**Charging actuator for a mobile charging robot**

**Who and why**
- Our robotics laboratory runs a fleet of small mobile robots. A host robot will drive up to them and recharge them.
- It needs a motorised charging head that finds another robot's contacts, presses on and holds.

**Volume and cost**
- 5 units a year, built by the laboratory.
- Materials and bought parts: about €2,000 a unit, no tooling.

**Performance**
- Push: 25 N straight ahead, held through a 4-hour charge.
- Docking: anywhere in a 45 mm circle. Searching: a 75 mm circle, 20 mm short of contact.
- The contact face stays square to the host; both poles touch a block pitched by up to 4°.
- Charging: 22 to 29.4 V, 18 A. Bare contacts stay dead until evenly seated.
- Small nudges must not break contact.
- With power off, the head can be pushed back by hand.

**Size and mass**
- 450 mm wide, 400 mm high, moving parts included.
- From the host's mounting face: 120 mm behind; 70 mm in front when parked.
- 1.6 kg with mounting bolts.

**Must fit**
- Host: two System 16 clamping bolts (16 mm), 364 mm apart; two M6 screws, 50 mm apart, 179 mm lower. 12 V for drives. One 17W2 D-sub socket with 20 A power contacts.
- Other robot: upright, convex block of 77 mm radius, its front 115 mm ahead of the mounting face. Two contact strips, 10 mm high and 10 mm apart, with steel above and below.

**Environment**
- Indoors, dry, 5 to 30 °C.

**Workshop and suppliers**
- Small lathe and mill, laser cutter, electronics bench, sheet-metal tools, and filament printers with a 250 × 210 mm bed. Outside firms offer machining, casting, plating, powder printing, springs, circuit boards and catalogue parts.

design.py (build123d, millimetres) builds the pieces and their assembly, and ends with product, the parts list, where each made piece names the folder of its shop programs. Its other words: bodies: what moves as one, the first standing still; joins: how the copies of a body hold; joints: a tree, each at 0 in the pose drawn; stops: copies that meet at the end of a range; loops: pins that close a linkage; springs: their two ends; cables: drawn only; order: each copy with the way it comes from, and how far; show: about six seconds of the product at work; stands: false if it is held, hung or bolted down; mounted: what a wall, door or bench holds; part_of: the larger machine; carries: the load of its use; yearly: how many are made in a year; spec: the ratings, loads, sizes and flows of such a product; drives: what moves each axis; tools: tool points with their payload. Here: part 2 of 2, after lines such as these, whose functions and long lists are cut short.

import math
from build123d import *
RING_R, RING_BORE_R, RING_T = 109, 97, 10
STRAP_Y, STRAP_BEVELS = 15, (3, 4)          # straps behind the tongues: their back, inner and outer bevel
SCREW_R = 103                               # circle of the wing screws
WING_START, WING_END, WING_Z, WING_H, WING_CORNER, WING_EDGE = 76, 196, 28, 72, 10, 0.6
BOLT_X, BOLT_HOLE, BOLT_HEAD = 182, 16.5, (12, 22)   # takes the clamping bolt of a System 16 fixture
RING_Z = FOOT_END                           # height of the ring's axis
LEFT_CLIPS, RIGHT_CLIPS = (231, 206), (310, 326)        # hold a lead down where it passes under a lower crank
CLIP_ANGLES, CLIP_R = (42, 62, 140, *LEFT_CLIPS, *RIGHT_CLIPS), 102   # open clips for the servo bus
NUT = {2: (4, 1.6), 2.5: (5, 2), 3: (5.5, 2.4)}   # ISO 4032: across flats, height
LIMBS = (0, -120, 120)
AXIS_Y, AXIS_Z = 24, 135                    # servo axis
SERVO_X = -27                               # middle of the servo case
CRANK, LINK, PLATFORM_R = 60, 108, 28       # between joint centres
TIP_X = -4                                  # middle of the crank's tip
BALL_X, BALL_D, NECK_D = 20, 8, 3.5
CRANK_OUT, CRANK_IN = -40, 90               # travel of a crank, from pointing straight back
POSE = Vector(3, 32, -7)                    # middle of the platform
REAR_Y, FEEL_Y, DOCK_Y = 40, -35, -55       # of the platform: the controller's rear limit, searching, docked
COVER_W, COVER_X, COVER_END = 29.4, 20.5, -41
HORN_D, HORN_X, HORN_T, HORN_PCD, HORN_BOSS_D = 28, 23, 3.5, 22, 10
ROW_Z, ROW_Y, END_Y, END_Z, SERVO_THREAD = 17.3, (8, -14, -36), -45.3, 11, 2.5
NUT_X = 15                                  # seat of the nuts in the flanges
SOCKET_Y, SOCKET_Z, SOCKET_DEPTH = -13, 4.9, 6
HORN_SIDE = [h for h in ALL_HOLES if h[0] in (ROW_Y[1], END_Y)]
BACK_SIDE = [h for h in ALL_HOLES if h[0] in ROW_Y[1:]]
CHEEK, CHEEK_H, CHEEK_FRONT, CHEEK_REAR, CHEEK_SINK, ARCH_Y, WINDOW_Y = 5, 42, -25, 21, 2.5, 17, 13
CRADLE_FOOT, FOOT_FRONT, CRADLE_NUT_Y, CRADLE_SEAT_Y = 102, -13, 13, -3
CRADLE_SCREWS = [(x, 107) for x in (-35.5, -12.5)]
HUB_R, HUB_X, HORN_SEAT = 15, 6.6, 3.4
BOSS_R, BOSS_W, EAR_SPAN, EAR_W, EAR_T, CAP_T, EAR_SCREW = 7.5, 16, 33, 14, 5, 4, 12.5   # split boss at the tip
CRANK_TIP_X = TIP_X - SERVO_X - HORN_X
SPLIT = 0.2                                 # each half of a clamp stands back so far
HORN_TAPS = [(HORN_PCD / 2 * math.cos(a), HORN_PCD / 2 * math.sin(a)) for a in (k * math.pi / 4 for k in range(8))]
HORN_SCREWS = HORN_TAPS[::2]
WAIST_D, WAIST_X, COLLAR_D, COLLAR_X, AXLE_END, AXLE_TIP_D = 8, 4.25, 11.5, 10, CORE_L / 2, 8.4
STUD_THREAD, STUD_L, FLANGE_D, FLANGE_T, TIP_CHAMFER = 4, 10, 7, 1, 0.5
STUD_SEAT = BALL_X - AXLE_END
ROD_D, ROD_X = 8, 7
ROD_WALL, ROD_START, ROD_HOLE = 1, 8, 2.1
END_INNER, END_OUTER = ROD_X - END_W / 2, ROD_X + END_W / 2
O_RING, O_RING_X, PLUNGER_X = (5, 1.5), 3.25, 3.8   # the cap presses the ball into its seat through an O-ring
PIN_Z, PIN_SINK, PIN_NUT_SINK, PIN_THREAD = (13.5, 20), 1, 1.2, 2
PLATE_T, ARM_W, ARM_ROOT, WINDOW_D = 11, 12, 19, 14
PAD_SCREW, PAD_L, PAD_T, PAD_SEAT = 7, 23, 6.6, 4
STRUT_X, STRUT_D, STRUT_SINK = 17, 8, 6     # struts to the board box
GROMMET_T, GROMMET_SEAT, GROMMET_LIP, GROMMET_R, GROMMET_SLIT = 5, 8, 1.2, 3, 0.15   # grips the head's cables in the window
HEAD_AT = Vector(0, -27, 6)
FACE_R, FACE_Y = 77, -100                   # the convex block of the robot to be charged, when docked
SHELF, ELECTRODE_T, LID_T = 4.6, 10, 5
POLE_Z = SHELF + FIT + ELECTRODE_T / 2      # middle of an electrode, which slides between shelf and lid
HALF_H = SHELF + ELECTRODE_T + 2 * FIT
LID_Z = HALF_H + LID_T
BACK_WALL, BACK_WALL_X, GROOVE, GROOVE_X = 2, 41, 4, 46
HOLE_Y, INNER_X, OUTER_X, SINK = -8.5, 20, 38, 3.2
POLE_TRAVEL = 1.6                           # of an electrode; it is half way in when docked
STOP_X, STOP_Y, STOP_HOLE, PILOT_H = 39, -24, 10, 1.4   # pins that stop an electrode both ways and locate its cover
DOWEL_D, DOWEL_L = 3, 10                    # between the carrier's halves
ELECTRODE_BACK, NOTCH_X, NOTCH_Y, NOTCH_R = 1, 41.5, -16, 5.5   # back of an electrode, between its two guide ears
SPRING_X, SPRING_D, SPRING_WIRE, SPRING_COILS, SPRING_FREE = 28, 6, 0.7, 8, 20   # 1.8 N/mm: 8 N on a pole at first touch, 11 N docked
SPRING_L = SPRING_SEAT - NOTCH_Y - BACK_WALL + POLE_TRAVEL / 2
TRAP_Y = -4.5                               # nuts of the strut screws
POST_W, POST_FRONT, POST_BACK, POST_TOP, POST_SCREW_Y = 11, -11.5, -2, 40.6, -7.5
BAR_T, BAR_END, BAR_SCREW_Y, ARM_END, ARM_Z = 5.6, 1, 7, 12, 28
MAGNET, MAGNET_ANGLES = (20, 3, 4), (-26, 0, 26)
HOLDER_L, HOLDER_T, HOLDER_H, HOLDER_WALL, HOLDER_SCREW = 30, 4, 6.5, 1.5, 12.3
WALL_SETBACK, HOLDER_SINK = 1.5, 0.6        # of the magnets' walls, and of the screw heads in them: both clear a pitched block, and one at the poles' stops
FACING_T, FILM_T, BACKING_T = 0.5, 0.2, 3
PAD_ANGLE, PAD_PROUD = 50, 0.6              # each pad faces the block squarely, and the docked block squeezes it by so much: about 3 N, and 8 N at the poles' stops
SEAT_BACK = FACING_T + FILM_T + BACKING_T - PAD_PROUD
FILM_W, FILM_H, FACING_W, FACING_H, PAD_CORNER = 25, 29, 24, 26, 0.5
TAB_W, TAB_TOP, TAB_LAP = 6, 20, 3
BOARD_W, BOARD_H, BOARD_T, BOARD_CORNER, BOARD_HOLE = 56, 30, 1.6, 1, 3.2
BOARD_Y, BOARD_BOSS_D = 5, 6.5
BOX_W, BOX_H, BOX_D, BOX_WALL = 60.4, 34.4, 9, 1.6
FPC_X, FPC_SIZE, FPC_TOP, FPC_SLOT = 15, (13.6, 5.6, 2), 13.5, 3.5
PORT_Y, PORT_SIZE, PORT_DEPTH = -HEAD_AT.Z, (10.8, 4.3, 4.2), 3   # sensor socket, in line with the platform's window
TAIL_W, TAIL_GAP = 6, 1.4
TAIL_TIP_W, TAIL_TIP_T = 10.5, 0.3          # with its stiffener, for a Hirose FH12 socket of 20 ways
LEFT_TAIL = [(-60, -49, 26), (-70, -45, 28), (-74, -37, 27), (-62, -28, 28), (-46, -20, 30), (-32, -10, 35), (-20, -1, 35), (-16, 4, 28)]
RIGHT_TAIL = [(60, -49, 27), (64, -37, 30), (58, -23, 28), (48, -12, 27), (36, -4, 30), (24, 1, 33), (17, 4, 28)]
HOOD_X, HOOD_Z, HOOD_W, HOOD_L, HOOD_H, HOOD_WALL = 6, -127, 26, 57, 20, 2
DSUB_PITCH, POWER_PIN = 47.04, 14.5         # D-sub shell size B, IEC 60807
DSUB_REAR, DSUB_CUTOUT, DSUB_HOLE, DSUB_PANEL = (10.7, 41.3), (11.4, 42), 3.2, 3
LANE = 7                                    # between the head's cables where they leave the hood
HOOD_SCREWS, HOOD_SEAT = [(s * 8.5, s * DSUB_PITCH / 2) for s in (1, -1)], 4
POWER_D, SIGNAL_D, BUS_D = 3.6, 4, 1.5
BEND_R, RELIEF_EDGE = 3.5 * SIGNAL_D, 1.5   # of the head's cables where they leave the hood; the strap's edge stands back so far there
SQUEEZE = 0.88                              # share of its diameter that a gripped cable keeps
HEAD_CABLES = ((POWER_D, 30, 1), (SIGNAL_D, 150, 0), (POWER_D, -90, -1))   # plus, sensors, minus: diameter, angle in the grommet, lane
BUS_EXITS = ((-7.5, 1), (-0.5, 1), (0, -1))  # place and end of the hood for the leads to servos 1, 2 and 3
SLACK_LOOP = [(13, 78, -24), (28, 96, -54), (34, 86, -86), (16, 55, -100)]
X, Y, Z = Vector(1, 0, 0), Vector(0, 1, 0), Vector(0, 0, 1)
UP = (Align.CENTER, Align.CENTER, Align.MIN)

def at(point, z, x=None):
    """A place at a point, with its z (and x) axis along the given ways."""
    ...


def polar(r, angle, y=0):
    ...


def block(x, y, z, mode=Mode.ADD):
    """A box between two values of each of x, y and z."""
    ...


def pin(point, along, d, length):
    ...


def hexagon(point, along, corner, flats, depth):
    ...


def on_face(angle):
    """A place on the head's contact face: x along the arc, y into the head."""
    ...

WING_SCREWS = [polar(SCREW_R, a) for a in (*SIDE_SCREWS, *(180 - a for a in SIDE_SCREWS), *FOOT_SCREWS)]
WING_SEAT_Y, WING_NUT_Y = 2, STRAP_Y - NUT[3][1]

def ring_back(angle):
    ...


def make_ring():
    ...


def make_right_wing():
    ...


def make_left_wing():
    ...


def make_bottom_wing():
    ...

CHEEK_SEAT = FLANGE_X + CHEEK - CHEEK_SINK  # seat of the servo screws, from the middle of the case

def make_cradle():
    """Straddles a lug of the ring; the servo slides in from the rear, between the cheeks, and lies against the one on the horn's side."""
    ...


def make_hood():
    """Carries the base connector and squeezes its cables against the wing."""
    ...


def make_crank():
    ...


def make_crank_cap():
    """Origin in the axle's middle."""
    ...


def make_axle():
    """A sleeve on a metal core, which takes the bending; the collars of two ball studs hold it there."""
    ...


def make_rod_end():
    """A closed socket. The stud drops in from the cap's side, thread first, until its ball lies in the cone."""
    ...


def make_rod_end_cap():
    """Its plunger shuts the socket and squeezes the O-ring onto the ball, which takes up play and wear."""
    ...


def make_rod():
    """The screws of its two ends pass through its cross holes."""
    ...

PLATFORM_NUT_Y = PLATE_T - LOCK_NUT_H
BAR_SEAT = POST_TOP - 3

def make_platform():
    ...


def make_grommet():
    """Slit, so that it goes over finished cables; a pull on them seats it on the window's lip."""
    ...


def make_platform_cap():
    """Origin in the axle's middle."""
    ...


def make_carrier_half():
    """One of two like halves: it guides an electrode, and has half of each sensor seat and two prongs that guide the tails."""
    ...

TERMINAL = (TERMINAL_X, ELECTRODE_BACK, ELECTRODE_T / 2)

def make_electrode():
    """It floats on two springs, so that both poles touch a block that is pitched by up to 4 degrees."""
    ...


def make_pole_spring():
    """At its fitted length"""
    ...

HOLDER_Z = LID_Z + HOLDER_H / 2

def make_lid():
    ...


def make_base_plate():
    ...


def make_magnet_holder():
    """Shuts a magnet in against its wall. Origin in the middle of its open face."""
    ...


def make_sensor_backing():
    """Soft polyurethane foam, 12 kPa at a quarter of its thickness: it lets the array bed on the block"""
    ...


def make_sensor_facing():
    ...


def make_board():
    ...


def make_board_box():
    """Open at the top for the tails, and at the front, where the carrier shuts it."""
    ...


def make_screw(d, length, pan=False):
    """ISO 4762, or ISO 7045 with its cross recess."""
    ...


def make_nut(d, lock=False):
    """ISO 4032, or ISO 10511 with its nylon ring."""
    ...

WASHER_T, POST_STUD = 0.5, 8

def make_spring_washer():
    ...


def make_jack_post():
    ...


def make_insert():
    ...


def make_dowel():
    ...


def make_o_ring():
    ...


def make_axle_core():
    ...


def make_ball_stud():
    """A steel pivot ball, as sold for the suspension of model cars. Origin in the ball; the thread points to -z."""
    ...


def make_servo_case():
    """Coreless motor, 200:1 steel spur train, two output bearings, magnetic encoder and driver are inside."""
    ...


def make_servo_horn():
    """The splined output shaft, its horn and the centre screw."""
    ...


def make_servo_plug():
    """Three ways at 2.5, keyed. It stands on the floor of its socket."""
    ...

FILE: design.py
def make_clamping_bolt():
    r, high = BOLT_HEAD
    with BuildPart() as bolt:
        Cylinder(r, high, align=UP)
        chamfer(bolt.edges().group_by(Axis.Z)[-1], 1.5)
        with BuildSketch(Plane.XY.offset(4)):
            Circle(r)
            Circle(r - 1, mode=Mode.SUBTRACT)
        extrude(amount=1, mode=Mode.SUBTRACT)
        with BuildSketch(Plane.XY.offset(5)):  # knurl
            with PolarLocations(r, 36):
                Rectangle(0.8, 0.8, rotation=45)
        extrude(amount=high - 9, mode=Mode.SUBTRACT)
        hexagon((0, 0, high), -Z, X, 8, 8)
        pin((0, 0, 0), -Z, 16, 28)
        chamfer(bolt.edges().group_by(Axis.Z)[0], 1.5)
    return bolt.part


def make_base_connector():
    """D-sub 17W2 plug: two power pins and fifteen for signals. The host's live side is the socket."""
    with BuildPart() as plug:
        with BuildSketch():
            RectangleRounded(12.5, 53, 1)
            with Locations((0, DSUB_PITCH / 2), (0, -DSUB_PITCH / 2)):
                Circle(1.6, mode=Mode.SUBTRACT)
        extrude(amount=1)
        with BuildSketch(Plane.XY.offset(1)) as shell:
            Trapezoid(40, 9.2, 80, rotation=90)
            fillet(shell.vertices(), 2.6)
            offset(amount=-0.45, mode=Mode.SUBTRACT)
        extrude(amount=6)
        with BuildSketch(Plane.XY.offset(1)):
            with Locations((0, POWER_PIN), (0, -POWER_PIN)):
                Circle(1.8)
            with Locations(*[(1.4, 2.77 * (k - 3.5)) for k in range(8)], *[(-1.4, 2.77 * (k - 3)) for k in range(7)]):
                Circle(0.5)
        extrude(amount=5)
        with BuildSketch():
            RectangleRounded(*DSUB_REAR, 2)
        extrude(amount=-7)
    return plug.part


def make_magnet():
    with BuildPart() as magnet:
        Box(*MAGNET, align=(Align.CENTER, Align.MIN, Align.CENTER))
    return magnet.part


LUG_T, LUG_BARREL = 0.8, at((6, 0, 1.9), (1, 0, 1.7))   # its barrel is bent up by 60 degrees


def make_lug():
    with BuildPart() as lug:
        with BuildSketch():
            Circle(3.2)
            Rectangle(8.5, 4, align=(Align.MIN, Align.CENTER))
            Circle(1.6, mode=Mode.SUBTRACT)
        extrude(amount=LUG_T)
        with Locations(LUG_BARREL):
            Cylinder(2.6, 7, align=UP)
            with Locations((0, 0, 1)):
                Cylinder(POWER_D / 2, 6, align=UP, mode=Mode.SUBTRACT)
    return lug.part


def make_tactile_array():
    """10 x 10 points on polyimide; the tab on top takes the tail."""
    with BuildPart() as film:
        with BuildSketch():
            RectangleRounded(FILM_W, FILM_H, PAD_CORNER)
            Rectangle(TAB_W, TAB_TOP, align=(Align.CENTER, Align.MIN))
        extrude(amount=FILM_T)
    return film.part


def make_tail(side, way):
    """A meandering flexible tail from an array's tab, by the points of way, down into its socket. Head coordinates."""
    seat = on_face(side * PAD_ANGLE)
    start = (seat * Pos(0, SEAT_BACK - BACKING_T + FILM_T / 2, TAB_TOP - TAB_LAP)).position
    finish = Vector(side * FPC_X, BOARD_Y - FPC_SIZE[2] / 2, FPC_TOP - FPC_SLOT)
    rise, drop, steps = TAB_LAP + 1, FPC_SLOT + 5, 100
    spine = Edge.make_spline([start + Z * rise, *map(Vector, way), finish + Z * drop], tangents=[Z, -Z], scale=False)
    # the band leaves along the seat, lies level over the lid, and arrives along the board
    frames, across = [], Plane(seat).x_dir
    for k in range(steps + 1):
        along = spine.tangent_at(k / steps)
        wanted = Plane(seat).x_dir if k < 4 else along.cross(Z).normalized() if k < 0.8 * steps else X
        across += wanted * math.copysign(0.15 if k < 0.95 * steps else 1, wanted.dot(across))
        across = (across - along * across.dot(along)).normalized()
        frames.append((spine.position_at(k / steps), along, across))

    def place(s, t, h):
        u = min(max(s / spine.length, 0), 1) * steps
        k = min(int(u), steps - 1)
        point, along, across = (a + (b - a) * (u - k) for a, b in zip(frames[k], frames[k + 1]))
        return point + across * t + along.cross(across) * h

    # the meander: quarter turns and straights of three stations each; a station is a point and its heading
    r = (TAIL_W + TAIL_GAP) / 2
    loops = int(spine.length / (2 * r)) - 3
    lead = (spine.length - (2 * loops + 2) * r) / 2
    track = [(0, 0, 0)]

    def go(length=0, turn=0):
        for _ in range(2):
            s, t, heading = track[-1]
            chord = length / 2 or 2 * r * math.sin(math.pi / 8)
            track.append((s + chord * math.cos(heading + turn * math.pi / 8), t + chord * math.sin(heading + turn * math.pi / 8), heading + turn * math.pi / 4))

    go(lead / 2), go(lead / 2), go(turn=1)
    for k in range(loops):
        hand = (-1) ** k
        go(turn=-hand), go(turn=-hand)
        if k < loops - 1:
            go(r), go(r)
    go(turn=hand), go(lead / 2), go(lead / 2)
    corners = [(w * TAIL_W / 2, h * FILM_T / 2) for w, h in ((1, 1), (-1, 1), (-1, -1), (1, -1))]
    rings = [[place(s - w * math.sin(a), t + w * math.cos(a), h) for w, h in corners] for s, t, a in track]
    # the straight ends; the one in the socket widens for its 20 contacts, and has a stiffener
    wide = [p + X * math.copysign((TAIL_TIP_W - TAIL_W) / 2, p.X - finish.X) + Y * math.copysign((TAIL_TIP_T - FILM_T) / 2, p.Y - finish.Y) for p in rings[-1]]
    rings = [[p - Z * rise * f for p in rings[0]] for f in (1, 0.5)] + rings + [[(p + q) / 2 - Z for p, q in zip(rings[-1], wide)]] + [[p - Z * d for p in wide] for d in (2, (2 + drop) / 2, drop)]
    faces = [Face(Wire.make_polygon(ring)) for ring in (rings[0], rings[-1])]
    for k in range(0, len(rings) - 1, 2):
        rails = [Edge.make_spline(list(rail), parameters=[0, 1, 2]) for rail in zip(*rings[k:k + 3])]
        faces += [Face.make_surface_from_curves(a, b) for a, b in zip(rails, rails[1:] + rails[:1])]
    with BuildPart() as tail:
        add(Solid(Shell(faces)).fix())
    return tail.part


def make_tail_socket():
    """Takes a tail of 0.3 +-0.05 from +y without force; its flip-lock then clamps it. It stands on the board."""
    (wide, deep, high), slot = FPC_SIZE, TAIL_TIP_T + 0.05
    with BuildPart() as socket:
        block((-wide / 2, wide / 2), (-deep, 0), (0, high))
        block((-TAIL_TIP_W / 2 - 0.05, TAIL_TIP_W / 2 + 0.05), (-FPC_SLOT, 0), ((high - slot) / 2, (high + slot) / 2), Mode.SUBTRACT)
    return socket.part


def make_sensor_socket():
    """Takes its plug from above. It stands on the board's back."""
    wide, deep, high = PORT_SIZE
    with BuildPart() as socket:
        Box(wide, deep, high, align=UP)
        block((-4.45, 4.45), (-1.55, 1.55), (high - PORT_DEPTH, high), Mode.SUBTRACT)
        block((-1.5, 1.5), (0, deep), (high - PORT_DEPTH, high), Mode.SUBTRACT)
    return socket.part


PLUG_TOP = PORT_SIZE[2] + 2.7


def make_sensor_plug():
    floor = PORT_SIZE[2] - PORT_DEPTH
    with BuildPart() as plug:
        block((-4.4, 4.4), (-1.57, 1.57), (floor, PLUG_TOP))
        block((-1.4, 1.4), (0, 2.5), (floor, PLUG_TOP - 0.7))
    return plug.part


# ---------------------------------------------------------------- places
RING = Pos(0, 0, RING_Z)
PLATFORM = RING * Pos(POSE)
HEAD = PLATFORM * Pos(HEAD_AT)
FLIP = Rot(0, 180, 0)


def crank_angle(limb, platform=POSE):
    """Inverse kinematics: how far a crank leans in from pointing straight back."""
    ball = platform.rotate(Axis.Y, -limb) + Z * PLATFORM_R
    back, down = ball.Y - AXIS_Y, AXIS_Z - ball.Z
    reach = math.hypot(back, down)
    return math.degrees(math.atan2(down, back) - math.acos((CRANK ** 2 + reach ** 2 + (ball.X - TIP_X) ** 2 - LINK ** 2) / (2 * CRANK * reach)))


ANGLES = [crank_angle(limb) for limb in LIMBS]
FRAMES = [RING * Rot(0, limb, 0) for limb in LIMBS]
SERVOS = [f * Pos(SERVO_X, AXIS_Y, AXIS_Z) for f in FRAMES]
HORNS = [s * Rot(-a, 0, 0) for s, a in zip(SERVOS, ANGLES)]
CRANKS = [h * Pos(HORN_X, 0, 0) for h in HORNS]
TIPS = [c * Pos(CRANK_TIP_X, CRANK, 0) for c in CRANKS]
PADS = [PLATFORM * Rot(0, limb, 0) * Pos(0, 0, PLATFORM_R) for limb in LIMBS]
STUDS = [p * at((s * BALL_X, 0, 0), X * s) for p in TIPS + PADS for s in (1, -1)]


def link_place(lower, upper):
    along, out = (upper.position - lower.position).normalized(), Plane(lower).z_dir
    return at(lower.position, along, out - along * out.dot(along))


LINKS = [link_place(STUDS[6 + k], STUDS[k]) for k in range(6)]
ROD_ENDS = [link * end for link in LINKS for end in (Pos(0, 0, 0), Pos(0, 0, LINK) * Rot(180, 0, 0))]
SERVO_HOLES = [(1, *h) for h in HORN_SIDE] + [(-1, *h) for h in BACK_SIDE]
PLUGS = [SERVOS[k] * at((SOCKET_DEPTH - COVER_X, SOCKET_Y, s * SOCKET_Z), -X, Z) for k, s in ((0, -1), (0, 1), (1, -1), (2, -1), (2, 1))]
HOLDERS = [HEAD * f * on_face(a) * Pos(0, WALL_SETBACK + HOLDER_WALL, HOLDER_Z) for f in (Pos(0, 0, 0), FLIP) for a in MAGNET_ANGLES]
SEATS = [HEAD * on_face(s * PAD_ANGLE) * Plane((0, SEAT_BACK, 0), x_dir=X, z_dir=-Y).location for s in (1, -1)]
BOARD = HEAD * at((0, BOARD_Y + BOARD_T, 0), -Y, X)
PORT = BOARD * at((0, PORT_Y, 0), -Z, X)
GROMMET = PLATFORM * at((0, GROMMET_SEAT, 0), -Y, X)
POLES = [HEAD * Pos(0, -POLE_TRAVEL / 2, s * POLE_Z - ELECTRODE_T / 2) for s in (1, -1)]
SPRINGS = [HEAD * at((s * SPRING_X, -BACK_WALL, up * POLE_Z), -Y) for up in (1, -1) for s in (1, -1)]
LUGS = [pole * at(TERMINAL, Y, -X) for pole in POLES]
COVER_SCREWS = [HEAD * at((s * INNER_X, HOLE_Y, up * HALF_H), Z * up) for up in (1, -1) for s in (1, -1)]
HOOD = RING * at((HOOD_X, RING_T, HOOD_Z), Y, -Z)

if __name__ == "__main__":
    cradle, case, horn, plug = make_cradle(), make_servo_case(), make_servo_horn(), make_servo_plug()
    crank, crank_cap, axle, stud = make_crank(), make_crank_cap(), make_axle(), make_ball_stud()
    rod, rod_end, end_cap, platform_cap = make_rod(), make_rod_end(), make_rod_end_cap(), make_platform_cap()
    core, o_ring, spring, dowel = make_axle_core(), make_o_ring(), make_pole_spring(), make_dowel()
    half, electrode, holder, magnet = make_carrier_half(), make_electrode(), make_magnet_holder(), make_magnet()
    backing, array, facing, tail_socket = make_sensor_backing(), make_tactile_array(), make_sensor_facing(), make_tail_socket()
    bolt, lug, post, washer, insert = make_clamping_bolt(), make_lug(), make_jack_post(), make_spring_washer(), make_insert()
    nut2, servo_nut, nut3, lock_nut = make_nut(2), make_nut(SERVO_THREAD), make_nut(3), make_nut(3, lock=True)
    servo_screw, horn_screw = make_screw(SERVO_THREAD, 8), make_screw(SERVO_THREAD, 6)
    pan2x8, pan2x12, pan3x8, pan3x16 = (make_screw(d, length, pan=True) for d, length in ((2, 8), (2, 12), (3, 8), (3, 16)))
    m3 = {length: make_screw(3, length) for length in (8, 12, 16, 20, 30, 40)}
    assembly = Compound(children=[
        RING * make_ring(),  # Ring-1
        RING * make_right_wing(),  # Right wing-1
        RING * make_left_wing(),  # Left wing-1
        RING * make_bottom_wing(),  # Bottom wing-1
        *[RING * at(p + Y * WING_SEAT_Y, -Y) * pan3x16 for p in WING_SCREWS],  # Wing screw
        *[RING * at(p + Y * WING_NUT_Y, Y, p.cross(Y)) * lock_nut for p in WING_SCREWS],  # Wing nut M3
        *[RING * at((s * BOLT_X, 0, WING_Z), -Y) * bolt for s in (1, -1)],  # Clamping bolt
        HOOD * make_hood(),  # Connector hood-1
        *[HOOD * Pos(x, y, HOOD_SEAT) * m3[8] for x, y in HOOD_SCREWS],  # Hood screw
        *[HOOD * Pos(x, y, 0) * insert for x, y in HOOD_SCREWS],  # Wing insert
        *[HOOD * at((0, y, HOOD_H - DSUB_PANEL), -Z, X) * nut3 for _, y in HOOD_SCREWS],  # Jack post nut
        HOOD * Pos(0, 0, HOOD_H) * make_base_connector(),  # Base connector-1
        *[HOOD * Pos(0, y, HOOD_H + 1) * post for _, y in HOOD_SCREWS],  # Jack post
        *[f * cradle for f in FRAMES],  # Cradle
        *[f * at((x, CRADLE_SEAT_Y, z), -Y) * m3[20] for f in FRAMES for x, z in CRADLE_SCREWS],  # Cradle screw
        *[f * at((x, CRADLE_NUT_Y, z), Y, X) * nut3 for f in FRAMES for x, z in CRADLE_SCREWS],  # Cradle nut
        *[s * case for s in SERVOS],  # Servo case
        *[h * horn for h in HORNS],  # Servo horn
        *[s * at((side * CHEEK_SEAT, y, z), X * side) * servo_screw for s in SERVOS for side, y, z in SERVO_HOLES],  # Servo screw
        *[s * at((side * NUT_X, y, z), -X * side, Y if y == END_Y else Z) * servo_nut for s in SERVOS for side, y, z in SERVO_HOLES],  # Servo nut
        *[p * plug for p in PLUGS],  # Servo plug
        *[c * crank for c in CRANKS],  # Crank
        *[c * at((HORN_SEAT, y, z), X) * horn_screw for c in CRANKS for y, z in HORN_SCREWS],  # Horn screw
        *[t * crank_cap for t in TIPS],  # Crank cap
        *[t * at((0, SPLIT + CAP_T, s * EAR_SCREW), Y) * m3[12] for t in TIPS for s in (1, -1)],  # Crank cap screw
        *[t * at((0, NUT[3][1] - SPLIT - EAR_T, s * EAR_SCREW), -Y, X) * lock_nut for t in TIPS for s in (1, -1)],  # Crank cap nut
        *[p * at((0, 0, 0), X) * axle for p in TIPS + PADS],  # Cross axle
        *[p * at((0, 0, 0), X) * core for p in TIPS + PADS],  # Axle core
        *[s * stud for s in STUDS],  # Ball stud
        *[link * Pos(ROD_X, 0, ROD_START) * rod for link in LINKS],  # Rod
        *[e * rod_end for e in ROD_ENDS],  # Rod end
        *[e * end_cap for e in ROD_ENDS],  # Rod end cap
        *[e * at((O_RING_X, 0, 0), X) * o_ring for e in ROD_ENDS],  # Socket O-ring
        *[e * at((END_OUTER - PIN_SINK, 0, z), X) * pan2x12 for e in ROD_ENDS for z in PIN_Z],  # Rod screw
        *[e * at((END_INNER + PIN_NUT_SINK, 0, z), -X, Z) * nut2 for e in ROD_ENDS for z in PIN_Z],  # Rod nut
        PLATFORM * make_platform(),  # Platform-1
        GROMMET * make_grommet(),  # Grommet-1
        *[p * platform_cap for p in PADS],  # Platform cap
        *[p * at((0, -PAD_SEAT, s * PAD_SCREW), -Y) * m3[16] for p in PADS for s in (1, -1)],  # Platform cap screw
        *[p * at((0, PLATFORM_NUT_Y, s * PAD_SCREW), Y, X) * lock_nut for p in PADS for s in (1, -1)],  # Platform cap nut
        HEAD * half,  # Carrier half-1
        HEAD * FLIP * half,  # Carrier half-2
        *[HEAD * Pos(s * STOP_X, STOP_Y, -DOWEL_L / 2) * dowel for s in (1, -1)],  # Carrier dowel
        *[place * insert for place in (*COVER_SCREWS, HEAD * Pos(0, POST_SCREW_Y, HALF_H))],  # Carrier insert
        *[pole * electrode for pole in POLES],  # Electrode
        *[place * spring for place in SPRINGS],  # Pole spring
        HEAD * make_lid(),  # Lid-1
        HEAD * FLIP * make_base_plate(),  # Base plate-1
        *[place * Pos(0, 0, LID_T - SINK) * m3[8] for place in COVER_SCREWS],  # Cover screw
        *[HEAD * Pos(s * OUTER_X, HOLE_Y, LID_Z - SINK) * m3[40] for s in (1, -1)],  # Through bolt
        *[HEAD * at((s * OUTER_X, HOLE_Y, NUT[3][1] - LID_Z), -Z, X) * lock_nut for s in (1, -1)],  # Through nut
        HEAD * Pos(0, POST_SCREW_Y, BAR_SEAT) * m3[30],  # Post screw-1
        HEAD * Pos(0, BAR_SCREW_Y, BAR_SEAT) * m3[8],  # Bar screw-1
        HEAD * Pos(0, BAR_SCREW_Y, POST_TOP - BAR_T) * insert,  # Lid insert-1
        *[PLATFORM * at((s * STRUT_X, PLATE_T - STRUT_SINK, HEAD_AT.Z), Y) * m3[40] for s in (1, -1)],  # Strut screw
        *[HEAD * at((s * STRUT_X, TRAP_Y, 0), -Y, X) * nut3 for s in (1, -1)],  # Strut nut
        *[h * holder for h in HOLDERS],  # Magnet holder
        *[h * magnet for h in HOLDERS],  # Magnet
        *[h * at((s * HOLDER_SCREW, HOLDER_SINK - HOLDER_WALL, 0), -Y) * pan2x8 for h in HOLDERS for s in (1, -1)],  # Holder screw
        *[h * at((s * HOLDER_SCREW, HOLDER_T, 0), Y, X) * nut2 for h in HOLDERS for s in (1, -1)],  # Holder nut
        *[s * backing for s in SEATS],  # Sensor backing
        *[s * Pos(0, 0, BACKING_T) * array for s in SEATS],  # Tactile array
        *[s * Pos(0, 0, BACKING_T + FILM_T) * facing for s in SEATS],  # Sensor facing
        HEAD * make_tail(1, RIGHT_TAIL),  # Right tail-1
        HEAD * make_tail(-1, LEFT_TAIL),  # Left tail-1
        HEAD * make_board_box(),  # Board box-1
        BOARD * make_board(),  # Readout board-1
        BOARD * Pos(FPC_X, FPC_TOP, BOARD_T) * tail_socket,  # Tail socket-1
        BOARD * Pos(-FPC_X, FPC_TOP, BOARD_T) * tail_socket,  # Tail socket-2
        PORT * make_sensor_socket(),  # Sensor socket-1
        PORT * make_sensor_plug(),  # Sensor plug-1
        *[place * lug for place in LUGS],  # Ring lug
        *[place * Pos(0, 0, LUG_T) * washer for place in LUGS],  # Spring washer
        *[place * Pos(0, 0, LUG_T + WASHER_T) * pan3x8 for place in LUGS],  # Terminal screw
    ])


# ---------------------------------------------------------------- product
def copies(name, first, count=1):
    return [f"{name}-{k + 1}" for k in range(first * count, (first + 1) * count)]


def xyz(v):
    return [round(c, 4) for c in v]


def way(place, v):
    return xyz((place * Pos(v)).position - place.position)


def printed(folder, finish="#e8822a plastic", **more):
    return {"folder": folder, "material": "PLA", "finish": finish, **more}


def put(names, source, travel=30):
    return {"put": names, "from": xyz(source), "travel": travel}


SERVO = "Dynamixel MX-64T smart servo, 12 V 4.1 A, 6.0 N m, 200:1"
pieces = {
    "Ring": {"folder": "ring", "material": "PA12", "finish": "#e8822a plastic"},  # sintered, as it is wider than the filament bed
    "Right wing": printed("right_wing"), "Left wing": printed("left_wing"), "Bottom wing": printed("bottom_wing"),
    "Cradle": printed("cradle", material="ABS"),
    "Connector hood": printed("connector_hood"),
    "Crank": printed("crank"), "Crank cap": printed("crank_cap"), "Rod end": printed("rod_end"), "Rod end cap": printed("rod_end_cap"),
    "Cross axle": printed("cross_axle"),
    "Rod": {"folder": "rod", "material": "aluminium 6061-T6", "finish": "aluminium"},
    "Platform": printed("platform"), "Platform cap": printed("platform_cap"),
    "Carrier half": printed("carrier_half"), "Lid": printed("lid"), "Base plate": printed("base_plate"),
    "Magnet holder": printed("magnet_holder", "black plastic"), "Board box": printed("board_box", "#2a2a2e plastic"),
    "Electrode": {"folder": "electrode", "material": "aluminium 7075-T6", "finish": "nickel"},
    "Grommet": {"folder": "grommet", "material": "rubber EPDM", "finish": "black rubber"},
    "Pole spring": {"folder": "pole_spring", "material": "stainless steel 304", "finish": "stainless steel"},
    "Sensor backing": {"folder": "sensor_backing", "material": "foam", "finish": "black rubber"},
    "Sensor facing": {"folder": "sensor_facing", "material": "rubber EPDM", "finish": "#c4ccd6 rubber"},
    "Readout board": {"folder": "readout_board", "material": "FR4", "finish": "green plastic"},
    "Servo case": {"bought": SERVO, "finish": "black plastic", "grams": 120},
    "Servo horn": {"bought": SERVO, "finish": "aluminium", "grams": 6,
                   "threads": [{"male": False, "d": SERVO_THREAD, "pitch": 0.45, "from": [HORN_X, y, z], "to": [HORN_X - HORN_T, y, z]} for y, z in HORN_TAPS]},
    "Ball stud": {"bought": "steel pivot ball 8 mm, M4 x 10, collar 7, hexagon socket 2.5, hardened", "finish": "nickel", "material": "steel C45", "grams": 3.4,
                  "threads": [{"male": True, "d": STUD_THREAD, "pitch": 0.7, "from": [0, 0, -STUD_SEAT], "to": [0, 0, -STUD_SEAT - STUD_L]}]},
    "Axle core": {"bought": "round aluminium spacer 6 x 25, M4 through", "finish": "aluminium", "material": "aluminium 6061-T6", "grams": 1.3,
                  "threads": [{"male": False, "d": STUD_THREAD, "pitch": 0.7, "from": [0, 0, -AXLE_END], "to": [0, 0, AXLE_END]}]},
    "Socket O-ring": {"bought": "ORING 5x1.5", "material": "rubber NBR"},
    "Servo plug": {"bought": "Molex 5264 plug, 3 ways, 3 A", "finish": "#3a3a3a plastic", "material": "PA6", "grams": 0.3},
    "Base connector": {"bought": "D-sub 17W2 plug, 2 x 20 A and 15 x 5 A", "finish": "zinc steel", "grams": 14},
    "Jack post": {"bought": "D-sub jack post, M3 x 8 stud, UNC 4-40 inside", "finish": "nickel", "material": "brass C360", "grams": 1,
                  "threads": [{"male": True, "d": 3, "pitch": 0.5, "from": [0, 0, 0], "to": [0, 0, -POST_STUD]}]},
    "Clamping bolt": {"bought": "System 16 fast clamping bolt, knurled", "finish": "blackened steel", "material": "steel C45", "grams": 130, "hosted": True},
    "Magnet": {"bought": "block magnet 20 x 4 x 3, NdFeB N48", "finish": "nickel", "grams": 1.8},
    "Ring lug": {"bought": "ring lug M3 for 2.5 mm2, tinned copper, 27 A", "finish": "zinc steel", "material": "copper", "grams": 0.9},
    "Tactile array": {"bought": "tactile pressure array 10 x 10, 5.8 cm2, 1 to 9 N, 5 V, 200k to 10k a point", "finish": "#2b2418 plastic", "grams": 0.2, "flexible": True},
    "Right tail": {"bought": "polyimide flex tail, 20 ways at 0.5, tip stiffened to 0.3, right", "finish": "#d9a02a plastic", "grams": 0.4, "flexible": True},
    "Left tail": {"bought": "polyimide flex tail, 20 ways at 0.5, tip stiffened to 0.3, left", "finish": "#d9a02a plastic", "grams": 0.4, "flexible": True},
    "Tail socket": {"bought": "Hirose FH12-20S-0.5SH FPC socket with flip-lock clamp", "finish": "#d8cfae plastic", "grams": 0.3},
    "Sensor socket": {"bought": "JST BM06B-GHS-TBT socket, 6 ways", "finish": "white plastic", "grams": 0.2},
    "Sensor plug": {"bought": "JST GHR-06V-S plug, 6 ways", "finish": "white plastic", "grams": 0.2},
    **{name: {"bought": size} for size, names in {
        "INSERT M3x4": ["Wing insert", "Carrier insert", "Lid insert"], "ISO2338 3x10": ["Carrier dowel"], "DIN137 M3": ["Spring washer"],
        "ISO7045 M2x8": ["Holder screw"], "ISO7045 M2x12": ["Rod screw"], "ISO7045 M3x8": ["Terminal screw"], "ISO7045 M3x16": ["Wing screw"],
        "ISO4762 M2.5x6": ["Horn screw"], "ISO4762 M2.5x8": ["Servo screw"], "ISO4762 M3x8": ["Bar screw", "Hood screw", "Cover screw"], "ISO4762 M3x12": ["Crank cap screw"],
        "ISO4762 M3x16": ["Platform cap screw"], "ISO4762 M3x20": ["Cradle screw"], "ISO4762 M3x30": ["Post screw"], "ISO4762 M3x40": ["Through bolt", "Strut screw"],
        "ISO4032 M2": ["Holder nut", "Rod nut"], "ISO4032 M2.5": ["Servo nut"], "ISO4032 M3": ["Jack post nut", "Cradle nut", "Strut nut"],
        "ISO10511 M3": ["Wing nut M3", "Crank cap nut", "Platform cap nut", "Through nut"]}.items() for name in names},
}

LINK_NAMES = [f"link {k // 2 + 1}{'ab'[k % 2]}" for k in range(6)]
bodies = {"frame": ["Ring-1"]}
for k in range(3):
    bodies[f"crank {k + 1}"] = [name for piece, count in (("Servo horn", 1), ("Crank", 1), ("Horn screw", 4), ("Crank cap", 1), ("Crank cap screw", 2), ("Crank cap nut", 2), ("Cross axle", 1), ("Axle core", 1), ("Ball stud", 2))
                                for name in copies(piece, k, count)]
for k, link in enumerate(LINK_NAMES):
    bodies[link] = [name for piece, count in (("Rod", 1), ("Rod end", 2), ("Rod end cap", 2), ("Socket O-ring", 2), ("Rod screw", 4), ("Rod nut", 4)) for name in copies(piece, k, count)]

bodies["head"] = copies("Cross axle", 1, 3) + copies("Axle core", 1, 3) + copies("Ball stud", 1, 6) + [name for piece, count in {
    "Platform": 1, "Grommet": 1, "Platform cap": 3, "Platform cap screw": 6, "Platform cap nut": 6, "Carrier half": 2, "Lid": 1, "Base plate": 1, "Cover screw": 4,
    "Through bolt": 2, "Through nut": 2, "Post screw": 1, "Bar screw": 1, "Strut screw": 2, "Strut nut": 2, "Magnet holder": 6, "Magnet": 6, "Holder screw": 12, "Holder nut": 12,
    "Sensor backing": 2, "Tactile array": 2, "Sensor facing": 2, "Right tail": 1, "Left tail": 1, "Board box": 1, "Readout board": 1, "Tail socket": 2, "Sensor socket": 1,
    "Sensor plug": 1, "Pole spring": 4, "Carrier dowel": 2, "Carrier insert": 5, "Lid insert": 1}.items() for name in copies(piece, 0, count)]
POLE_NAMES = ["upper pole", "lower pole"]
for k, pole in enumerate(POLE_NAMES):
    bodies[pole] = [f"{piece}-{k + 1}" for piece in ("Electrode", "Ring lug", "Spring washer", "Terminal screw")]

joins = [  # the knurled inserts are melted in
    *[[name, "Bottom wing-1", "press"] for name in copies("Wing insert", 0, 2)], ["Lid insert-1", "Lid-1", "press"],
    *[[f"Carrier insert-{k + 1}", f"Carrier half-{half}", "press"] for k, half in enumerate((1, 1, 2, 2, 1))],
    # the plugs are held by latches of their own
    *[[f"Servo plug-{k + 1}", f"Servo case-{servo}", "press"] for k, servo in enumerate((1, 1, 2, 3, 3))], ["Sensor plug-1", "Sensor socket-1", "press"],
    ["Grommet-1", "Platform-1", "press"],
    *[[name, "Readout board-1", "solder"] for name in ("Tail socket-1", "Tail socket-2", "Sensor socket-1")]]
for k, tail in ((1, "Right tail-1"), (2, "Left tail-1")):
    joins += [[f"Sensor backing-{k}", "Carrier half-1", "glue"], [f"Tactile array-{k}", f"Sensor backing-{k}", "glue"], [f"Sensor facing-{k}", f"Tactile array-{k}", "glue"],
              [tail, f"Tail socket-{k}", "clamp"], [tail, f"Tactile array-{k}", "glue"]]  # heat-bonded with conductive film

# An unpowered head can be pushed through the flat pose. So the servos start at a sixth of their torque limit, until the host's camera has seen the head come out.
SERVO_JOINTS, CRANK_BESIDE = [f"servo {k + 1}" for k in range(3)], 50
BALL_RANGE = {"tilt": [-38, 38], "lean": [-38, 38], "turn": [-180, 180]}
joints = [{"name": name, "type": "hinge", "on": "frame", "moves": f"crank {k + 1}", "at": xyz(SERVOS[k].position), "axis": way(SERVOS[k], -X),
           "range": [round(CRANK_OUT - ANGLES[k]), round(CRANK_IN - ANGLES[k])],
           "after": {other: round(CRANK_BESIDE - a) for other, a in zip(SERVO_JOINTS, ANGLES) if other != name}} for k, name in enumerate(SERVO_JOINTS)]
joints += [{"name": f"elbow {link[-2:]}", "type": "ball", "on": f"crank {k // 2 + 1}", "moves": link, "at": xyz(STUDS[k].position), "axis": way(STUDS[k], Z), "range": BALL_RANGE}
           for k, link in enumerate(LINK_NAMES)]
joints += [{"name": "wrist 1a", "type": "ball", "on": LINK_NAMES[0], "moves": "head", "at": xyz(STUDS[6].position), "axis": way(STUDS[6], Z), "range": BALL_RANGE}]
joints += [{"name": pole, "type": "slide", "on": "head", "moves": pole, "at": xyz((place * Pos(0, NOTCH_Y, ELECTRODE_T / 2)).position), "axis": xyz(Y), "range": [0, POLE_TRAVEL]}
           for pole, place in zip(POLE_NAMES, POLES)]
stops = [{"joint": pole, "at": end, "between": [f"Electrode-{k + 1}", f"Carrier half-{k + 1}"]} for k, pole in enumerate(POLE_NAMES) for end in (0, POLE_TRAVEL)]
springs = [{"copy": f"Pole spring-{k + 1}", "from": ["head", xyz(place.position)], "to": [POLE_NAMES[k // 2], xyz((place * Pos(0, 0, SPRING_L)).position)]} for k, place in enumerate(SPRINGS)]
loops = [{"between": [LINK_NAMES[k], "head"], "type": "ball", "at": xyz(STUDS[6 + k].position), "axis": way(STUDS[6 + k], Z)} for k in range(1, 6)]


# Electrics. Battery, converters, computer, microcontroller, fuses and stop button are on the host, and all leads end at the base connector
#   12 V, from the host's converter, 3 x 2.05 A at peak: three leads of three wires (ground, 12 V, half-duplex data), each fused at 3 A slow, one to each servo.
#     A fourth lead links servos 1 and 3, which then share two feeds: no plug carries more than one servo's current.
#     Each servo holds its own driver and encoder. Its torque limit is set to half of stall, 3.0 N m at 2.05 A, which is the drive's peak
#     and which the 3 A plugs and fuses bear; it switches off at 70 C. There are no brakes and no fans.
#   5 V, from the host's microcontroller, 40 mA: six-core cable (5 V, ground, clock, reset, two analogue outputs; signals at 3.3 V) to the readout board,
#     which scans each tactile array through its tail of 20 ways.
#   22 to 29.4 V, from the battery, 18 A, fused at 20 A: two leads of 2.5 mm2 from the connector's power pins to the lugs, plus to the upper electrode.
#     The host closes this line only once both arrays report an even 3 N or so, where the sprung poles are half way in:
#     the bare poles are dead until then.
#   The host's stop button opens both the 12 V rail and the charging line.
def cable(d, finish, stations):
    """stations: body, point and, where it is set, the way the cable runs there."""
    points = [Vector(s[1]) for s in stations]
    heading = lambda k: (points[min(k + 1, len(points) - 1)] - points[k]).normalized() + (points[k] - points[max(k - 1, 0)]).normalized()
    return {"d": d, "finish": finish, "through": [[s[0], xyz(s[1]), xyz((Vector(s[2]) if len(s) > 2 else heading(k)).normalized())] for k, s in enumerate(stations)]}


def on(place, point):
    return (place * Pos(point)).position


def bus_lead(*stations):
    """Three wires side by side, flat to the ring. stations: place, point and, where it is set, the way."""
    middle = cable(BUS_D, "black rubber", [("frame", on(place, p), *[way(place, v) for v in heading]) for place, p, *heading in stations])["through"]
    sides = [Vector(heading).cross(Y) for _, _, heading in middle]
    sides = [(side if side.length > 0.3 else sides[k + 1]).normalized() * (BUS_D + 0.1) for k, side in enumerate(sides)]
    return [cable(BUS_D, "black rubber", [(body, Vector(p) + side * k, heading) for (body, p, heading), side in zip(middle, sides)]) for k in (-1, 0, 1)]


def on_ring(sense, *angles, r=CLIP_R):
    return [(RING, polar(r, angle, ring_back(angle) + 1), polar(sense, angle + 90)) for angle in angles]


def from_hood(x, end):
    return [(HOOD, (x / 3, end * 7, HOOD_H - 7), -Z), *[(HOOD, (x, end * y, BUS_D / 2 - 0.05), Y * end) for y in (17, HOOD_L / 2)]]


def at_plug(k, socket, sense=1):
    return SERVOS[k], (SOCKET_DEPTH - COVER_X - 8, SOCKET_Y, socket * SOCKET_Z), X * sense


def via(frame, *points):
    return [(frame, p) for p in points]


TOP, LEFT, RIGHT = FRAMES
BY_CRADLE, UP_TO_PLUG, OVER = [(-11, 11, 99.4), (-21, 11, 98.8)], [(-55, 12, 106), (-57, 12, 121)], CHEEK_FRONT - 2
bus = bus_lead(*from_hood(*BUS_EXITS[0]), *via(RING, (-33, 13, -113), (-44, 16.5, -96)), *on_ring(-1, LEFT_CLIPS[0]), *via(LEFT, *BY_CRADLE[::-1]), *on_ring(-1, LEFT_CLIPS[1], 200),
               *on_ring(-1, 191, r=SCREW_R), *on_ring(-1, 179, 159, r=RING_R), *on_ring(-1, 140), *via(TOP, (-66, 16, 81), (-58, 13, 93), *UP_TO_PLUG), at_plug(0, -1))
bus += bus_lead(*from_hood(*BUS_EXITS[1]), *via(RING, (-36, 11, -120), (-49, 11.5, -106)), *via(LEFT, *UP_TO_PLUG), at_plug(1, -1))
bus += bus_lead(*from_hood(*BUS_EXITS[2]), *via(RING, (43, 11, -119), (53, 11, -101)), *on_ring(1, *RIGHT_CLIPS),
                *via(RIGHT, *BY_CRADLE, (-30, 15.4, 99), (-39, 16, 99), (-48, 14, 99.5), *UP_TO_PLUG), at_plug(2, -1))
bus += bus_lead(at_plug(2, 1, -1), *via(RIGHT, (-63, 12, 130), (-63, 12, 104)), *on_ring(1, 21, r=RING_R + 2), *on_ring(1, 42), (RING, polar(CLIP_R, 49, STRAP_Y)), *on_ring(1, 62),
                *via(TOP, (29, 12, 106), (19, 4, 113), (6, -14, 120), (-5, OVER, 125), (-27, OVER, 127), (-49.5, OVER, 130), (-56.5, -17, 132), (-58, 3, 137)), at_plug(0, 1))


def head_lead(d, angle, lane):
    """From its lug or plug, through the platform's window, and in a hanging loop between the lower limbs to the base connector."""
    hole, lane_y = polar(GROMMET_R, angle), -lane * LANE
    if lane:
        barrel, z = LUGS[lane < 0] * LUG_BARREL, lane * POLE_Z
        start = [(POLE_NAMES[lane < 0], on(barrel, (0, 0, 7)), way(barrel, Z)),
                 *[("head", on(HEAD, p)) for p in ((BOX_W / 2, BOX_D + 4, z), (STRUT_X, BOX_D + 5, 0.9 * z), (hole.X + 4, BOX_D + 10, (z + hole.Z + PORT_Y) / 2))]]
    else:
        start = [("head", on(PORT, Z * PLUG_TOP), Y)]
    return cable(d, "red rubber" if lane > 0 else "black rubber", [
        *start, *[("head", on(PLATFORM, hole + Y * y), Y) for y in (GROMMET_SEAT - GROMMET_T, PLATE_T + 4)],
        *[("frame", on(RING, Vector(p) + X * lane * (4.5 + k * k / 2))) for k, p in enumerate(SLACK_LOOP)], ("frame", on(HOOD, (-HOOD_W / 2 - BEND_R, lane_y, d / 2 + BEND_R)), -Y),
        ("frame", on(HOOD, (-HOOD_W / 2, lane_y, SQUEEZE * d / 2)), -Z), ("frame", on(HOOD, (0, -lane * POWER_PIN, HOOD_H - 7)), Y)])


leads = [head_lead(*lead) for lead in HEAD_CABLES]


def group(name, *steps):
    return {"group": name, "steps": list(steps)}


def first(name):
    return {"put": [name]}


def driven(names, places, travel=30, sense=Z):
    """One step for each screw or nut, along its own axis."""
    return [put([name], way(place, sense), travel) for name, place in zip(names, places)]


def end_on(stud):
    """The number, from 0, of the rod end that holds this ball."""
    return 2 * (stud % 6) + (stud < 6)


def axle_groups(k):
    """Each stud drops through its rod end, and is screwed into the core by its hexagon socket."""
    sockets = []
    for n in (2 * k, 2 * k + 1):
        stud, socket = Plane(STUDS[n]), Plane(ROD_ENDS[end_on(n)])
        upright = {"at": xyz(stud.origin), "axis": xyz(stud.z_dir.cross(socket.x_dir).normalized()), "angle": round(stud.z_dir.get_angle(socket.x_dir), 2)}
        sockets += [group(f"socket {n + 1}", first(f"Rod end-{end_on(n) + 1}"), {**put([f"Ball stud-{n + 1}"], socket.x_dir), "turn": upright})]
    return [*sockets, group(f"axle {k + 1}", first(f"Cross axle-{k + 1}"), put([f"Axle core-{k + 1}"], way(STUDS[2 * k], Z)), *driven([f"@{s['group']}" for s in sockets], STUDS[2 * k:]))]


def shut(n):
    """O-ring and cap go on a rod end in which the rod lies."""
    out = Plane(ROD_ENDS[n]).x_dir
    return [put([f"Socket O-ring-{n + 1}"], out, 8), put([f"Rod end cap-{n + 1}"], out, 8), put(copies("Rod nut", n, 2), -out, 5), put(copies("Rod screw", n, 2), out, 14)]


# Ball studs, and all screws that have no lock nut or spring washer, go in with a thread-locker that is safe for plastics; balls and O-rings with silicone grease.
order = [first("Ring-1"), put(["Right wing-1"], X, 40), put(["Left wing-1"], -X, 40), put(["Bottom wing-1"], -Z, 40), put(copies("Wing nut M3", 0, 6), Y), put(copies("Wing screw", 0, 6), -Y),
         put(copies("Wing insert", 0, 2), Y),
         group("hood", first("Connector hood-1"), put(copies("Hood screw", 0, 2), Y), put(["Base connector-1"], Y), put(copies("Jack post nut", 0, 2), -Y), put(copies("Jack post", 0, 2), Y))]
for k, frame in enumerate(FRAMES):
    n, nuts, screws = k + 1, copies("Servo nut", k, len(SERVO_HOLES)), copies("Servo screw", k, len(SERVO_HOLES))
    slots = [-Y if y == END_Y else Z * math.copysign(1, z) for _, y, z in SERVO_HOLES]
    order += [group(f"servo {n}", {"put": [f"Servo case-{n}", f"Servo horn-{n}"]}, *[put([nut for nut, s in zip(nuts, slots) if s == v], way(frame, v), 10) for v in (Z, -Z, -Y)]),
              group(f"drive {n}", first(f"Cradle-{n}"), put(copies("Cradle nut", k, 2), Y), put([f"@servo {n}"], Y, 70),
                    put(screws[:len(HORN_SIDE)], way(frame, X)), put(screws[len(HORN_SIDE):], way(frame, -X))),
              put([f"@drive {n}"], way(frame, Z), 16), put(copies("Cradle screw", k, 2), -Y, 40), *axle_groups(k),
              group(f"crank {n}", first(f"Crank-{n}"), *[{"put": [nut], "path": [way(TIPS[k], -Y * 3), way(TIPS[k], Z * 15 * s)]} for nut, s in zip(copies("Crank cap nut", k, 2), (1, -1))],
                    *[put(names, way(TIPS[k], Y)) for names in ([f"@axle {n}"], [f"Crank cap-{n}"], copies("Crank cap screw", k, 2))]),
              put([f"@crank {n}"], way(frame, X), 40), put(copies("Horn screw", k, 4), way(frame, X))]
order += driven(copies("Servo plug", 0, 5), PLUGS, 12)
order += [group(f"magnet {k + 1}", first(f"Magnet holder-{k + 1}"), put([f"Magnet-{k + 1}"], way(h, -Y))) for k, h in enumerate(HOLDERS)]
for name, plate, up, ks in (("lid", "Lid-1", Z, range(3)), ("base plate", "Base plate-1", -Z, range(3, 6))):
    order += [group(name, first(plate), *[step for k in ks for step in (put([f"@magnet {k + 1}"], up), put(copies("Holder screw", k, 2), way(HOLDERS[k], -Y)),
                                                                        put(copies("Holder nut", k, 2), way(HOLDERS[k], Y), 40))], *[put(["Lid insert-1"], Z)] * (up == Z))]
order += [group(pole, first(f"Electrode-{k + 1}"), put(copies("Pole spring", k, 2), Y)) for k, pole in enumerate(POLE_NAMES)]
order += [*[step for k in range(3, 6) for step in axle_groups(k)],
          group("platform", first("Platform-1"), put(["Grommet-1"], -Y, 45), put(copies("Platform cap nut", 0, 6), Y),
                *[step for k in range(3) for step in (put([f"@axle {k + 4}"], -Y, 45), put([f"Platform cap-{k + 1}"], -Y, 45), put(copies("Platform cap screw", k, 2), -Y, 45))]),
          group("board", first("Readout board-1"), put(copies("Tail socket", 0, 2), -Y), put(["Sensor socket-1"], Y), put(["Sensor plug-1"], Y),
                put(["Right tail-1"], Z, 40), put(["Left tail-1"], Z, 40)),
          group("head", first("Carrier half-2"), put(copies("Strut nut", 0, 2) + copies("Carrier dowel", 0, 2), Z), put(["Carrier half-1"], Z),
                put(copies("Carrier insert", 0, 2) + ["Carrier insert-5"], Z), put(copies("Carrier insert", 1, 2), -Z), put(["@upper pole"], Z), put(["@lower pole"], -Z),
                put(["@lid"], Z), put(["@base plate"], -Z), put(copies("Through nut", 0, 2), -Z), put(copies("Through bolt", 0, 2), Z, 50),
                put(copies("Cover screw", 0, 2), Z), put(copies("Cover screw", 1, 2), -Z), put(["Post screw-1"], Z, 40),
                put(copies("Ring lug", 0, 2), Y), put(copies("Spring washer", 0, 2), Y), put(copies("Terminal screw", 0, 2), Y),
                *[step for piece in ("Sensor backing", "Tactile array", "Sensor facing") for step in driven(copies(piece, 0, 2), SEATS)],
                put(["@board"], Y), put(["Board box-1"], Y), put(["@platform"], Y, 50), put(copies("Strut screw", 0, 2), Y, 50), put(["Bar screw-1"], Z)),
          put(["Rod-1"], way(LINKS[0], X), 10), *shut(1), put(["@head"], way(LINKS[0], -X), 6), *shut(0),
          *[step for k in range(1, 6) for step in (put([f"Rod-{k + 1}"], way(LINKS[k], X), 10), *shut(2 * k), *shut(2 * k + 1))],
          put(["@hood"], Y), put(copies("Clamping bolt", 0, 2), -Y, 40)]


def head_to(x, y, z, seconds):
    return {"move": {name: round(crank_angle(limb, Vector(x, y, z)) - a, 1) for name, limb, a in zip(SERVO_JOINTS, LIMBS, ANGLES)}, "seconds": seconds}


def press(x, z, depth, seconds):
    step = head_to(x, DOCK_Y + POLE_TRAVEL / 2 - depth, z, seconds)
    return {**step, "move": {**step["move"], **dict.fromkeys(POLE_NAMES, depth)}}


product = {
    "name": "Inverted delta charging actuator", "yearly": 5, "pieces": pieces, "bodies": bodies, "joins": joins, "joints": joints, "loops": loops, "stops": stops, "springs": springs,
    "drives": [{"joint": name, "by": [f"Servo case-{k + 1}", f"Servo horn-{k + 1}"], "rated": 1.2, "peak": 3.0, "speed": 378, "brake": False} for k, name in enumerate(SERVO_JOINTS)],
    # The rated load is a push of 25 N along the ring's axis, not a weight that the head carries
    "tools": [{"on": "Electrode-1", "at": xyz(on(HEAD, (0, FACE_Y + FACE_R, 0))), "payload_kg": 2.5}],
    "carries": [{"on": ["Electrode-1", "Electrode-2"], "newtons": 25, "way": [0, 1, 0]}],
    "cables": bus + leads, "order": order,
    "show": [head_to(0, FEEL_Y, 0, 1.1), head_to(22, FEEL_Y, 0, 0.5), head_to(-22, FEEL_Y, 0, 0.7), head_to(0, FEEL_Y, 20, 0.5), head_to(0, FEEL_Y, -20, 0.6),
             press(10, -10, 0, 0.7), press(10, -10, POLE_TRAVEL / 2, 0.5), press(10, -10, 0, 0.3), head_to(0, REAR_Y, 0, 1.3), head_to(*POSE, 0.4)],
    "stands": False, "mounted": ["Right wing-1", "Left wing-1", "Clamping bolt-1", "Clamping bolt-2"], "part_of": "mobile charging robot",
    "spec": {"grams": 938 + 2 * 130, "volts": 12},
}
